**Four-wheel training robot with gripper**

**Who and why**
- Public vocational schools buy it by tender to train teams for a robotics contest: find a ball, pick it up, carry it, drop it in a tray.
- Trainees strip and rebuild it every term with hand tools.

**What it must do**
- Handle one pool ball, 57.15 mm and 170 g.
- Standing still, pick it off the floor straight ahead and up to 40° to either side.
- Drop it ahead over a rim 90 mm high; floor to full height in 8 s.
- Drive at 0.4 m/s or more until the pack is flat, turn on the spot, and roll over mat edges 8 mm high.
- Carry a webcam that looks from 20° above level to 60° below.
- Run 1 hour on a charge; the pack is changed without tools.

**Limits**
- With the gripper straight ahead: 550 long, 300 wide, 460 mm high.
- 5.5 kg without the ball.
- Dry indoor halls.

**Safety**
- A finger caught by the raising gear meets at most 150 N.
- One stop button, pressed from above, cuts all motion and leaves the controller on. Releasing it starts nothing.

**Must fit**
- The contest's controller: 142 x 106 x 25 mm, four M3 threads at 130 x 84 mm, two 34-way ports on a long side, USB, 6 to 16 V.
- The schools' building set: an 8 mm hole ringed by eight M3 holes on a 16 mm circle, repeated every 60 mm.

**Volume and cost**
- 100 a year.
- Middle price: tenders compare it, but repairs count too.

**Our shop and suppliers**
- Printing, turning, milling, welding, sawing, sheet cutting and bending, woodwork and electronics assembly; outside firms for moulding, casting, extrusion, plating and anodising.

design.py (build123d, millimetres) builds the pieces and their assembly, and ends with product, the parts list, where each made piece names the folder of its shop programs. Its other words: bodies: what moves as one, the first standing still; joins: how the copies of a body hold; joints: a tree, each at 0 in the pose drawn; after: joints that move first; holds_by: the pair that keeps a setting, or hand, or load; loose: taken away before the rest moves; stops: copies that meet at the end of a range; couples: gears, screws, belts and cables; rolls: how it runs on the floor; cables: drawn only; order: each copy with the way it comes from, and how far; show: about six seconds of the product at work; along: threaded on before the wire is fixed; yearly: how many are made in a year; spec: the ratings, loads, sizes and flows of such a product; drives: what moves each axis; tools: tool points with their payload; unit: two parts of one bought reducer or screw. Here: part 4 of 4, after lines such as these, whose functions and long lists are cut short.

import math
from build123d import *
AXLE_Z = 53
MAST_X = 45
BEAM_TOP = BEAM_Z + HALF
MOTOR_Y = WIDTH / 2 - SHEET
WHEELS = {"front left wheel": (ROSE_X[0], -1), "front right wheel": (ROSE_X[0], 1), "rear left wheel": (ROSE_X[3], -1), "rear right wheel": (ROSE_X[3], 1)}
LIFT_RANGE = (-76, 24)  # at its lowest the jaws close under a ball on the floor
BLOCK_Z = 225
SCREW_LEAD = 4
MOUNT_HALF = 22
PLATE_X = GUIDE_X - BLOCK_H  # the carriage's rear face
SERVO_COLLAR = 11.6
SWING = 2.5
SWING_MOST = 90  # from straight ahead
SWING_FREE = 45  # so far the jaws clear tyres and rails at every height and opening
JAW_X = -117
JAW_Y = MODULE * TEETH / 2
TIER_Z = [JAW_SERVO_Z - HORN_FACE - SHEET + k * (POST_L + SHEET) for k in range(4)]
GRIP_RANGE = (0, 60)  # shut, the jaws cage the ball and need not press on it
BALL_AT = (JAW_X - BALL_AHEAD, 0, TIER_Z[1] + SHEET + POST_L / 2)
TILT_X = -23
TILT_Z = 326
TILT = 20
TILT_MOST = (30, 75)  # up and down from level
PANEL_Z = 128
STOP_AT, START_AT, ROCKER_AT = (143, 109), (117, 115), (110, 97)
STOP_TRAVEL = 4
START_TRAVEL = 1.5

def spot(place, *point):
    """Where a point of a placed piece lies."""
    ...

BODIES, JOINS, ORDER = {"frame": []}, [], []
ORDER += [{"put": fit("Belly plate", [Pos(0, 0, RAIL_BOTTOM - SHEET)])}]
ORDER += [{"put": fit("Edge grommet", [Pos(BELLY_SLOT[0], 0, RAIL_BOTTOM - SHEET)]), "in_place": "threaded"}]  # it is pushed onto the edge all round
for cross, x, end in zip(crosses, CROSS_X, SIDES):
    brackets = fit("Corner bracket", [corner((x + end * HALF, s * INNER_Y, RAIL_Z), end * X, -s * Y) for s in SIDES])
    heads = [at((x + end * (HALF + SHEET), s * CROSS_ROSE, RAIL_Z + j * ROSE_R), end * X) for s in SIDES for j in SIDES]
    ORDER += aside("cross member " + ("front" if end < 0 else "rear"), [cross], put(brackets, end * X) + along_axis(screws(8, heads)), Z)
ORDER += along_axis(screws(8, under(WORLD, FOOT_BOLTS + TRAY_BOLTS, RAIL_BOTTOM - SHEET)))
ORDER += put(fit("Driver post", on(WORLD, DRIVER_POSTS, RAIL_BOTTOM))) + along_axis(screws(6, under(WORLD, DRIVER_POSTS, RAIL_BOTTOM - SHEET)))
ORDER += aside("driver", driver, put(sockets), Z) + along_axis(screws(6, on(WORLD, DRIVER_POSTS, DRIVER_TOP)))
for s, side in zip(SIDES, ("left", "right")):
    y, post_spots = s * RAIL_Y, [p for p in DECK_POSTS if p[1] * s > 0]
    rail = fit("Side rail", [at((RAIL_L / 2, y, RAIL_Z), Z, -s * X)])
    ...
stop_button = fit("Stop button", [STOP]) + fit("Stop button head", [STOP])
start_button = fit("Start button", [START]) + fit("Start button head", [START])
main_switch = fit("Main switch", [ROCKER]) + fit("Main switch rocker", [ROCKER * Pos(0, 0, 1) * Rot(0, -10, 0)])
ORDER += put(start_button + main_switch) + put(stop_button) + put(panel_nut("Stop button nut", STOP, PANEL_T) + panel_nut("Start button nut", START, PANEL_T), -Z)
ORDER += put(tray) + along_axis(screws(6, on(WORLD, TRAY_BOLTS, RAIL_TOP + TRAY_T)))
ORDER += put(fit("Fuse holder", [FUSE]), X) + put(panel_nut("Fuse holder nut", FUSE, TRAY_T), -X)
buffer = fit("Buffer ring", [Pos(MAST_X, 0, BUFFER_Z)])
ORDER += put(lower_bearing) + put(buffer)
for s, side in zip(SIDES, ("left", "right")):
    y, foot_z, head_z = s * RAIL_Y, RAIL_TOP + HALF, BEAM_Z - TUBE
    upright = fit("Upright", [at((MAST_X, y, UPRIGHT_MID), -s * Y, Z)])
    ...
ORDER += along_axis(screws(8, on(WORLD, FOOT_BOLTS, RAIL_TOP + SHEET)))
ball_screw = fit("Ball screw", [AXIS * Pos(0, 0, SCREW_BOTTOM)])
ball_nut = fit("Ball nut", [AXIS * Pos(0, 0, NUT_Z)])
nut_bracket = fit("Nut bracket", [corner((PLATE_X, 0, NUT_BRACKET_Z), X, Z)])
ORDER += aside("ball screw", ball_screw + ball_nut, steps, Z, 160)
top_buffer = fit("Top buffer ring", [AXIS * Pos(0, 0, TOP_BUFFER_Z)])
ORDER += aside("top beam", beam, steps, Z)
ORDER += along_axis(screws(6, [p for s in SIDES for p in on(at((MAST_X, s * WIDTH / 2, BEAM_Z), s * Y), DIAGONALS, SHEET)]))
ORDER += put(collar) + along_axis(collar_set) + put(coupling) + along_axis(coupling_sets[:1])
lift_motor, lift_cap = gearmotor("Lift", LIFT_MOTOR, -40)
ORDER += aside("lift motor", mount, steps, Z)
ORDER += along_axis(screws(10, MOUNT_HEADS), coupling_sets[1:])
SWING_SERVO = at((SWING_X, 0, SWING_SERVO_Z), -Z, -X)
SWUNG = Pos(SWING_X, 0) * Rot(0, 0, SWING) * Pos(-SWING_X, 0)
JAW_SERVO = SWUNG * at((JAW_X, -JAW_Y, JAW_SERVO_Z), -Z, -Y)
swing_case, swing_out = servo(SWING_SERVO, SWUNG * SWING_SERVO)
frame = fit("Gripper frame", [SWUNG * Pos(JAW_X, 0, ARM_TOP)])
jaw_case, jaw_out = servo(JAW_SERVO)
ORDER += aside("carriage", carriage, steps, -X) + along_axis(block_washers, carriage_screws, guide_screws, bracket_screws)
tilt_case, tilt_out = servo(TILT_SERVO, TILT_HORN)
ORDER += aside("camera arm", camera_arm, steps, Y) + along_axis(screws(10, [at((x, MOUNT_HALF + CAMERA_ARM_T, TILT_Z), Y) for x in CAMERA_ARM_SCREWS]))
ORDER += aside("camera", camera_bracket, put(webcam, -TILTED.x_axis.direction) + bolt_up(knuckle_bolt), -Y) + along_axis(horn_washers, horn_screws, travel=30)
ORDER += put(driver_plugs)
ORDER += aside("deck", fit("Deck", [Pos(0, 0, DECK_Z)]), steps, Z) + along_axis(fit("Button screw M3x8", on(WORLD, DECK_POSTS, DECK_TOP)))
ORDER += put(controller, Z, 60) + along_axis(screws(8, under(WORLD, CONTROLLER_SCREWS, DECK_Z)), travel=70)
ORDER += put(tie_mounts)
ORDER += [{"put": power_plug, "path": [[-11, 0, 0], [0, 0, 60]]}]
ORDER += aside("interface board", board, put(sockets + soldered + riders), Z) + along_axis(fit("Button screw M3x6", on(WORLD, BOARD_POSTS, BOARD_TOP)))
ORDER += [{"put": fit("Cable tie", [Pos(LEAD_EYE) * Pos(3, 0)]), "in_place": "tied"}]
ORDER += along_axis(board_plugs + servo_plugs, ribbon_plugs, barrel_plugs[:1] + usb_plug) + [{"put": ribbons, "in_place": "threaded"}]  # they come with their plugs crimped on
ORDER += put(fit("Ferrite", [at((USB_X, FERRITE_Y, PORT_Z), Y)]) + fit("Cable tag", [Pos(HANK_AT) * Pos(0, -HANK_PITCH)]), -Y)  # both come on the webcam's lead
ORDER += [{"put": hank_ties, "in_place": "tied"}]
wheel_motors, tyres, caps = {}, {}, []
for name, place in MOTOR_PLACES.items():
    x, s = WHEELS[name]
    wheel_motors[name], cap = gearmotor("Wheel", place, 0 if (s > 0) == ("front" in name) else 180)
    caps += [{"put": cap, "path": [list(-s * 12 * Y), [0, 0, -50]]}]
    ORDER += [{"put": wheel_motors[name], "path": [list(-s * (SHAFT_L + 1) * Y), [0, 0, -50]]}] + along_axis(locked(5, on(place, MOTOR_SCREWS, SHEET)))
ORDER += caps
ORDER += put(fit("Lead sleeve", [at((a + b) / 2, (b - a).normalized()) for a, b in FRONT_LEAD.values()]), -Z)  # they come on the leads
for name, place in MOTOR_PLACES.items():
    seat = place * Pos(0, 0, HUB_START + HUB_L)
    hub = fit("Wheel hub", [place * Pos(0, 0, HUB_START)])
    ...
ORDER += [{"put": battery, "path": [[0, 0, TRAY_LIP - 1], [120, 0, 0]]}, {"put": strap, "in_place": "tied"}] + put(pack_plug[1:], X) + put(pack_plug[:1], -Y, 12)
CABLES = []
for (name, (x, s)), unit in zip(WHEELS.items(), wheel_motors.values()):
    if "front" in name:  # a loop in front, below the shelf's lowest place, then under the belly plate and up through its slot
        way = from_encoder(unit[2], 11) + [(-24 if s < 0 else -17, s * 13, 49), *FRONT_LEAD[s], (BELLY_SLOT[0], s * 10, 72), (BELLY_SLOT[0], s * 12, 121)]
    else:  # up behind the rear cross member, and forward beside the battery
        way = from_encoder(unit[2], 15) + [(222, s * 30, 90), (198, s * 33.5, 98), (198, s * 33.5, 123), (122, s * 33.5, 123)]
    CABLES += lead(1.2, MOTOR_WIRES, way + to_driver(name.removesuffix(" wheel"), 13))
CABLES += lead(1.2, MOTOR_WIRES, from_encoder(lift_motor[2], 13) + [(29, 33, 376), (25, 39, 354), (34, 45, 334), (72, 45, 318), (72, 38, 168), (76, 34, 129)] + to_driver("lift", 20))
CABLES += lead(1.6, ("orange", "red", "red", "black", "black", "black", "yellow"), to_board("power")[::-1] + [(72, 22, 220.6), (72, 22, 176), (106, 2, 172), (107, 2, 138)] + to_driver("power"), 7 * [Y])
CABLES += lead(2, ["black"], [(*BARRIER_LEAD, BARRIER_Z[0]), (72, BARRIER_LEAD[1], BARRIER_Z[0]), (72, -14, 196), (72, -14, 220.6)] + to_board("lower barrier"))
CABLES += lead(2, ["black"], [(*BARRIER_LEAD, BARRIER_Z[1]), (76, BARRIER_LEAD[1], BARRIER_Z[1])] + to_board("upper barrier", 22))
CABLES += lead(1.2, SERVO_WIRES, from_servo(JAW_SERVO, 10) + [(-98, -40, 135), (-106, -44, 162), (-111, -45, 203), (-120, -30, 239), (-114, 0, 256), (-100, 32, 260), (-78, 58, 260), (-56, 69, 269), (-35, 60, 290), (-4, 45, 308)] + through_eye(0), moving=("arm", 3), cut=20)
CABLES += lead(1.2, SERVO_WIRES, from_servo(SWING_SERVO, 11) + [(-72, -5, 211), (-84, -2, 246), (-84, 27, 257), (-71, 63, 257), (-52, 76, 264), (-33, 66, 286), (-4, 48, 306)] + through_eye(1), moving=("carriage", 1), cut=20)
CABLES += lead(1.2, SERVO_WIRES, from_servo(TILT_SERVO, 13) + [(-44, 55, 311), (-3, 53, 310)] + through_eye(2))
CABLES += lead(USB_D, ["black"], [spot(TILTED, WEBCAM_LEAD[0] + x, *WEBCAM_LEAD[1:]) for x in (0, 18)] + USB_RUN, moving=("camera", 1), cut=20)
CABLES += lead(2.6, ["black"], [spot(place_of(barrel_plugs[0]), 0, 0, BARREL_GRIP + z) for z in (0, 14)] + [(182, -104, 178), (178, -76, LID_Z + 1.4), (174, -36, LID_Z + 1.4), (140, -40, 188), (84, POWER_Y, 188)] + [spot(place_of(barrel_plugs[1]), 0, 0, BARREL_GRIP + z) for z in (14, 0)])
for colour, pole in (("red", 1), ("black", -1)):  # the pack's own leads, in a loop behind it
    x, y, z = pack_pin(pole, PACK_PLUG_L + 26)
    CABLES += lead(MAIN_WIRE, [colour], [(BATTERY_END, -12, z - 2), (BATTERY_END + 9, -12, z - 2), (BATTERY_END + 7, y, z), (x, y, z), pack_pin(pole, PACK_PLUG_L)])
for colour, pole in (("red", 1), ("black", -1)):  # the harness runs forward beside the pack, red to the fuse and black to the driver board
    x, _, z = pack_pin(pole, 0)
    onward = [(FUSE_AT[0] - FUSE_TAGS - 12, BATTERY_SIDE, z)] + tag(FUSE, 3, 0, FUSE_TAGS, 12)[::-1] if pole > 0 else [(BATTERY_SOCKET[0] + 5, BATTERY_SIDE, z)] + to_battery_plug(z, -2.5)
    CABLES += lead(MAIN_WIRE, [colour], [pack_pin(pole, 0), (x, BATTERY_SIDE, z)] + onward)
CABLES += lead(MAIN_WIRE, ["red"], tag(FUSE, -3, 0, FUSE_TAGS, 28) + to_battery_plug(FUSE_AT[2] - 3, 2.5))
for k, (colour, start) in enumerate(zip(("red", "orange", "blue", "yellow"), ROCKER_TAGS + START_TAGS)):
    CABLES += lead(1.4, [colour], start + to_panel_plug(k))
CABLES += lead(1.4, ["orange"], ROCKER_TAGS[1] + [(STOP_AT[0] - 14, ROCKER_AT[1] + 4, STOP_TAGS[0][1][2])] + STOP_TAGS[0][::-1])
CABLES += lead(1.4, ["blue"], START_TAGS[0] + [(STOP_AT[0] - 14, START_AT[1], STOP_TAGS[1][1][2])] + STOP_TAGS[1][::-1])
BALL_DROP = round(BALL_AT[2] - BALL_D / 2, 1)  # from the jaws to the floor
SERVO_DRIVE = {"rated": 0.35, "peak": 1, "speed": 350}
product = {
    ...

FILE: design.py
    "joints": [{"name": name, "type": "hinge", "on": "frame", "moves": name, "at": [x, s * MOTOR_Y, AXLE_Z], "axis": [0, -1, 0]} for name, (x, s) in WHEELS.items()] + [
        {"name": "lift", "type": "slide", "on": "frame", "moves": "carriage", "at": [PLATE_X, 0, BLOCK_Z], "axis": [0, 0, 1], "range": list(LIFT_RANGE)},
        {"name": "lift screw", "type": "hinge", "on": "frame", "moves": "lift screw", "at": [MAST_X, 0, BEAM_TOP], "axis": [0, 0, 1]},
        # Past SWING_FREE the controller keeps the lift at its top and the grip under SWING_GRIP.
        # Arm, gripper and ball bend the servo's output by 0.45 N m, which its two ball bearings take.
        {"name": "swing", "type": "hinge", "on": "carriage", "moves": "arm", "at": spot(SWING_SERVO, 0, 0, SERVO_COLLAR), "axis": [0, 0, 1], "range": [-SWING_MOST - SWING, SWING_MOST - SWING], "after": {"lift": LIFT_RANGE[1]}},
        {"name": "grip", "type": "hinge", "on": "arm", "moves": "left jaw", "at": spot(JAW_SERVO, 0, 0, SERVO_COLLAR), "axis": [0, 0, 1], "range": list(GRIP_RANGE)},
        {"name": "right jaw", "type": "hinge", "on": "arm", "moves": "right jaw", "at": spot(SWUNG, JAW_X, JAW_Y, TIER_Z[0]), "axis": [0, 0, 1], "range": [-GRIP_RANGE[1], -GRIP_RANGE[0]]},
        {"name": "tilt", "type": "hinge", "on": "frame", "moves": "camera", "at": [TILT_X, MOUNT_HALF - SERVO_COLLAR, TILT_Z], "axis": [0, -1, 0], "range": [-TILT_MOST[0] - TILT, TILT_MOST[1] - TILT]},
        {"name": "ball", "type": "slide", "on": "arm", "moves": "ball", "at": spot(SWUNG, *BALL_AT), "axis": [0, 0, -1], "range": [0, BALL_DROP], "after": {"grip": 40}, "loose": True},
        {"name": "stop button", "type": "slide", "on": "frame", "moves": "stop button", "at": [*STOP_AT, PANEL_Z], "axis": [0, 0, -1], "range": [0, STOP_TRAVEL], "holds_by": stop_button},
        {"name": "start button", "type": "slide", "on": "frame", "moves": "start button", "at": [*START_AT, PANEL_Z], "axis": [0, 0, -1], "range": [0, START_TRAVEL], "holds_by": start_button},
        {"name": "main switch", "type": "hinge", "on": "frame", "moves": "rocker", "at": [*ROCKER_AT, PANEL_Z + 1], "axis": [0, 1, 0], "range": [0, 20], "holds_by": main_switch},
    ],
    "stops": [{"joint": "lift", "at": LIFT_RANGE[0], "between": [nut_bracket[0], buffer[0]]},
              {"joint": "lift", "at": LIFT_RANGE[1], "between": [ball_nut[0], top_buffer[0]]},
              {"joint": "stop button", "at": STOP_TRAVEL, "between": stop_button},
              {"joint": "start button", "at": START_TRAVEL, "between": start_button}],
    "couples": [{"follows": "lift screw", "drive": "lift", "ratio": -360 / SCREW_LEAD, "between": ball_screw + ball_nut, "unit": True},
                {"follows": "right jaw", "drive": "grip", "ratio": -1, "between": ["Jaw idler tier-1", "Jaw drive tier-1"]}],
    # The wheel motors' speeds are those at 11.1 V, the lift's is the one that the controller holds. Their peaks are those at the bridges' limits: 1.9 A for a wheel, 0.36 A for the lift.
    # The lift carries 8 N. At its limit it pushes with 35 to 55 N, as the gearbox drags, and its rotor holds 0.025 J.
    # It keeps to 14 mm/s over its whole travel, so that a finger or a hand meets about 118 N.
    "drives": [{"joint": name, "by": unit[:2], "rated": 0.5, "peak": 1.25, "speed": 610} for name, unit in wheel_motors.items()] + [
        {"joint": "lift", "by": lift_motor[:2], "rated": 40, "peak": 40, "speed": 14},
        {"joint": "swing", "by": swing_case[:1] + swing_out, **SERVO_DRIVE},
        {"joint": "grip", "by": jaw_case[:1] + jaw_out, **SERVO_DRIVE},
        {"joint": "tilt", "by": tilt_case[:1] + tilt_out, **SERVO_DRIVE},
    ],
    "tools": [{"on": frame[0], "at": spot(SWUNG, *BALL_AT), "payload_kg": 0.2}],
    "rolls": {"along": [-1, 0, 0], "wheels": [[name, tyre[0]] for name, tyre in tyres.items()]},
    # Rails: 11.1 V from the pack (20 A), through its plug and the 15 A fuse to the driver board's battery plug; 13.6 A with every drive stalled.
    #   Control, 11.1 V, 0.9 A: by a 1.5 A resettable fuse and the main switch (panel lead). It feeds the relays' coils, and by the power lead,
    #     a MOSFET and the barrel lead the controller (0.5 A). The push switch works that MOSFET's gate.
    #   Motor rail, 11.1 V, 12.7 A: through a 16 A relay and a pair of MOSFETs, which switch on softly after it has closed and off with it.
    #     The start button pulls in that relay and a small one that holds itself; the stop button or the main switch drops both,
    #     and releasing the stop starts nothing. The controller reads the holding circuit and the motor rail, and clears its commands when they fall.
    #   6 V, 5 A for swing and tilt, and 6 V, 5 A for the grip: two step-down modules on the interface board,
    #     fed from the motor rail (4.6 A) by a 5 A resettable fuse and two ways of the power lead.
    #   5 V, 0.2 A (light barriers, spare sockets) and 3.3 V, 0.1 A (encoders, gyro, processor module): regulators behind the push switch's MOSFET.
    # Wheel motors (1.9 A each) and lift motor (0.36 A): one DRV8871 bridge each on the driver board; each six-wire lead also carries its encoder.
    #   Their inputs and encoder signals reach the interface board by the lilac ribbons A, B and C.
    # Swing, grip and tilt servos (2.5 A each at stall): 6 V and a pulse each, by their own leads through the camera arm's eye.
    #   Swing and tilt have servo plugs with the same pins; the grip's long lead ends in a keyed four-way plug that fits nowhere else on that board.
    # Two light barriers (ends of the lift): 5 V and a signal each, by their own leads to the interface board. Gyro: on that board.
    # Webcam: 5 V, 0.3 A, by its USB lead from the controller. The pack is charged off the robot, on a 3S charger.
    "cables": CABLES,
    "order": ORDER,
    # The lift is shown at up to three times its speed.
    "show": [{"move": {"roll": 200, "tilt": -35}, "seconds": 1.2},
             {"move": {"swing": SWING_FREE - SWING, "lift": 20, "tilt": 25}, "seconds": 0.8},
             {"move": {"swing": 0, "lift": LIFT_RANGE[0], "tilt": 45}, "seconds": 2.4},
             {"move": {"grip": 40}, "seconds": 0.4},
             {"move": {"ball": BALL_DROP + LIFT_RANGE[0]}, "seconds": 0.2},
             {"move": {"lift": 0, "ball": BALL_DROP, "tilt": 30}, "seconds": 1.9}],
    "spec": {"grams": 4500, "volts": 11.1, "watts": 22, "run_hours": 1},
}
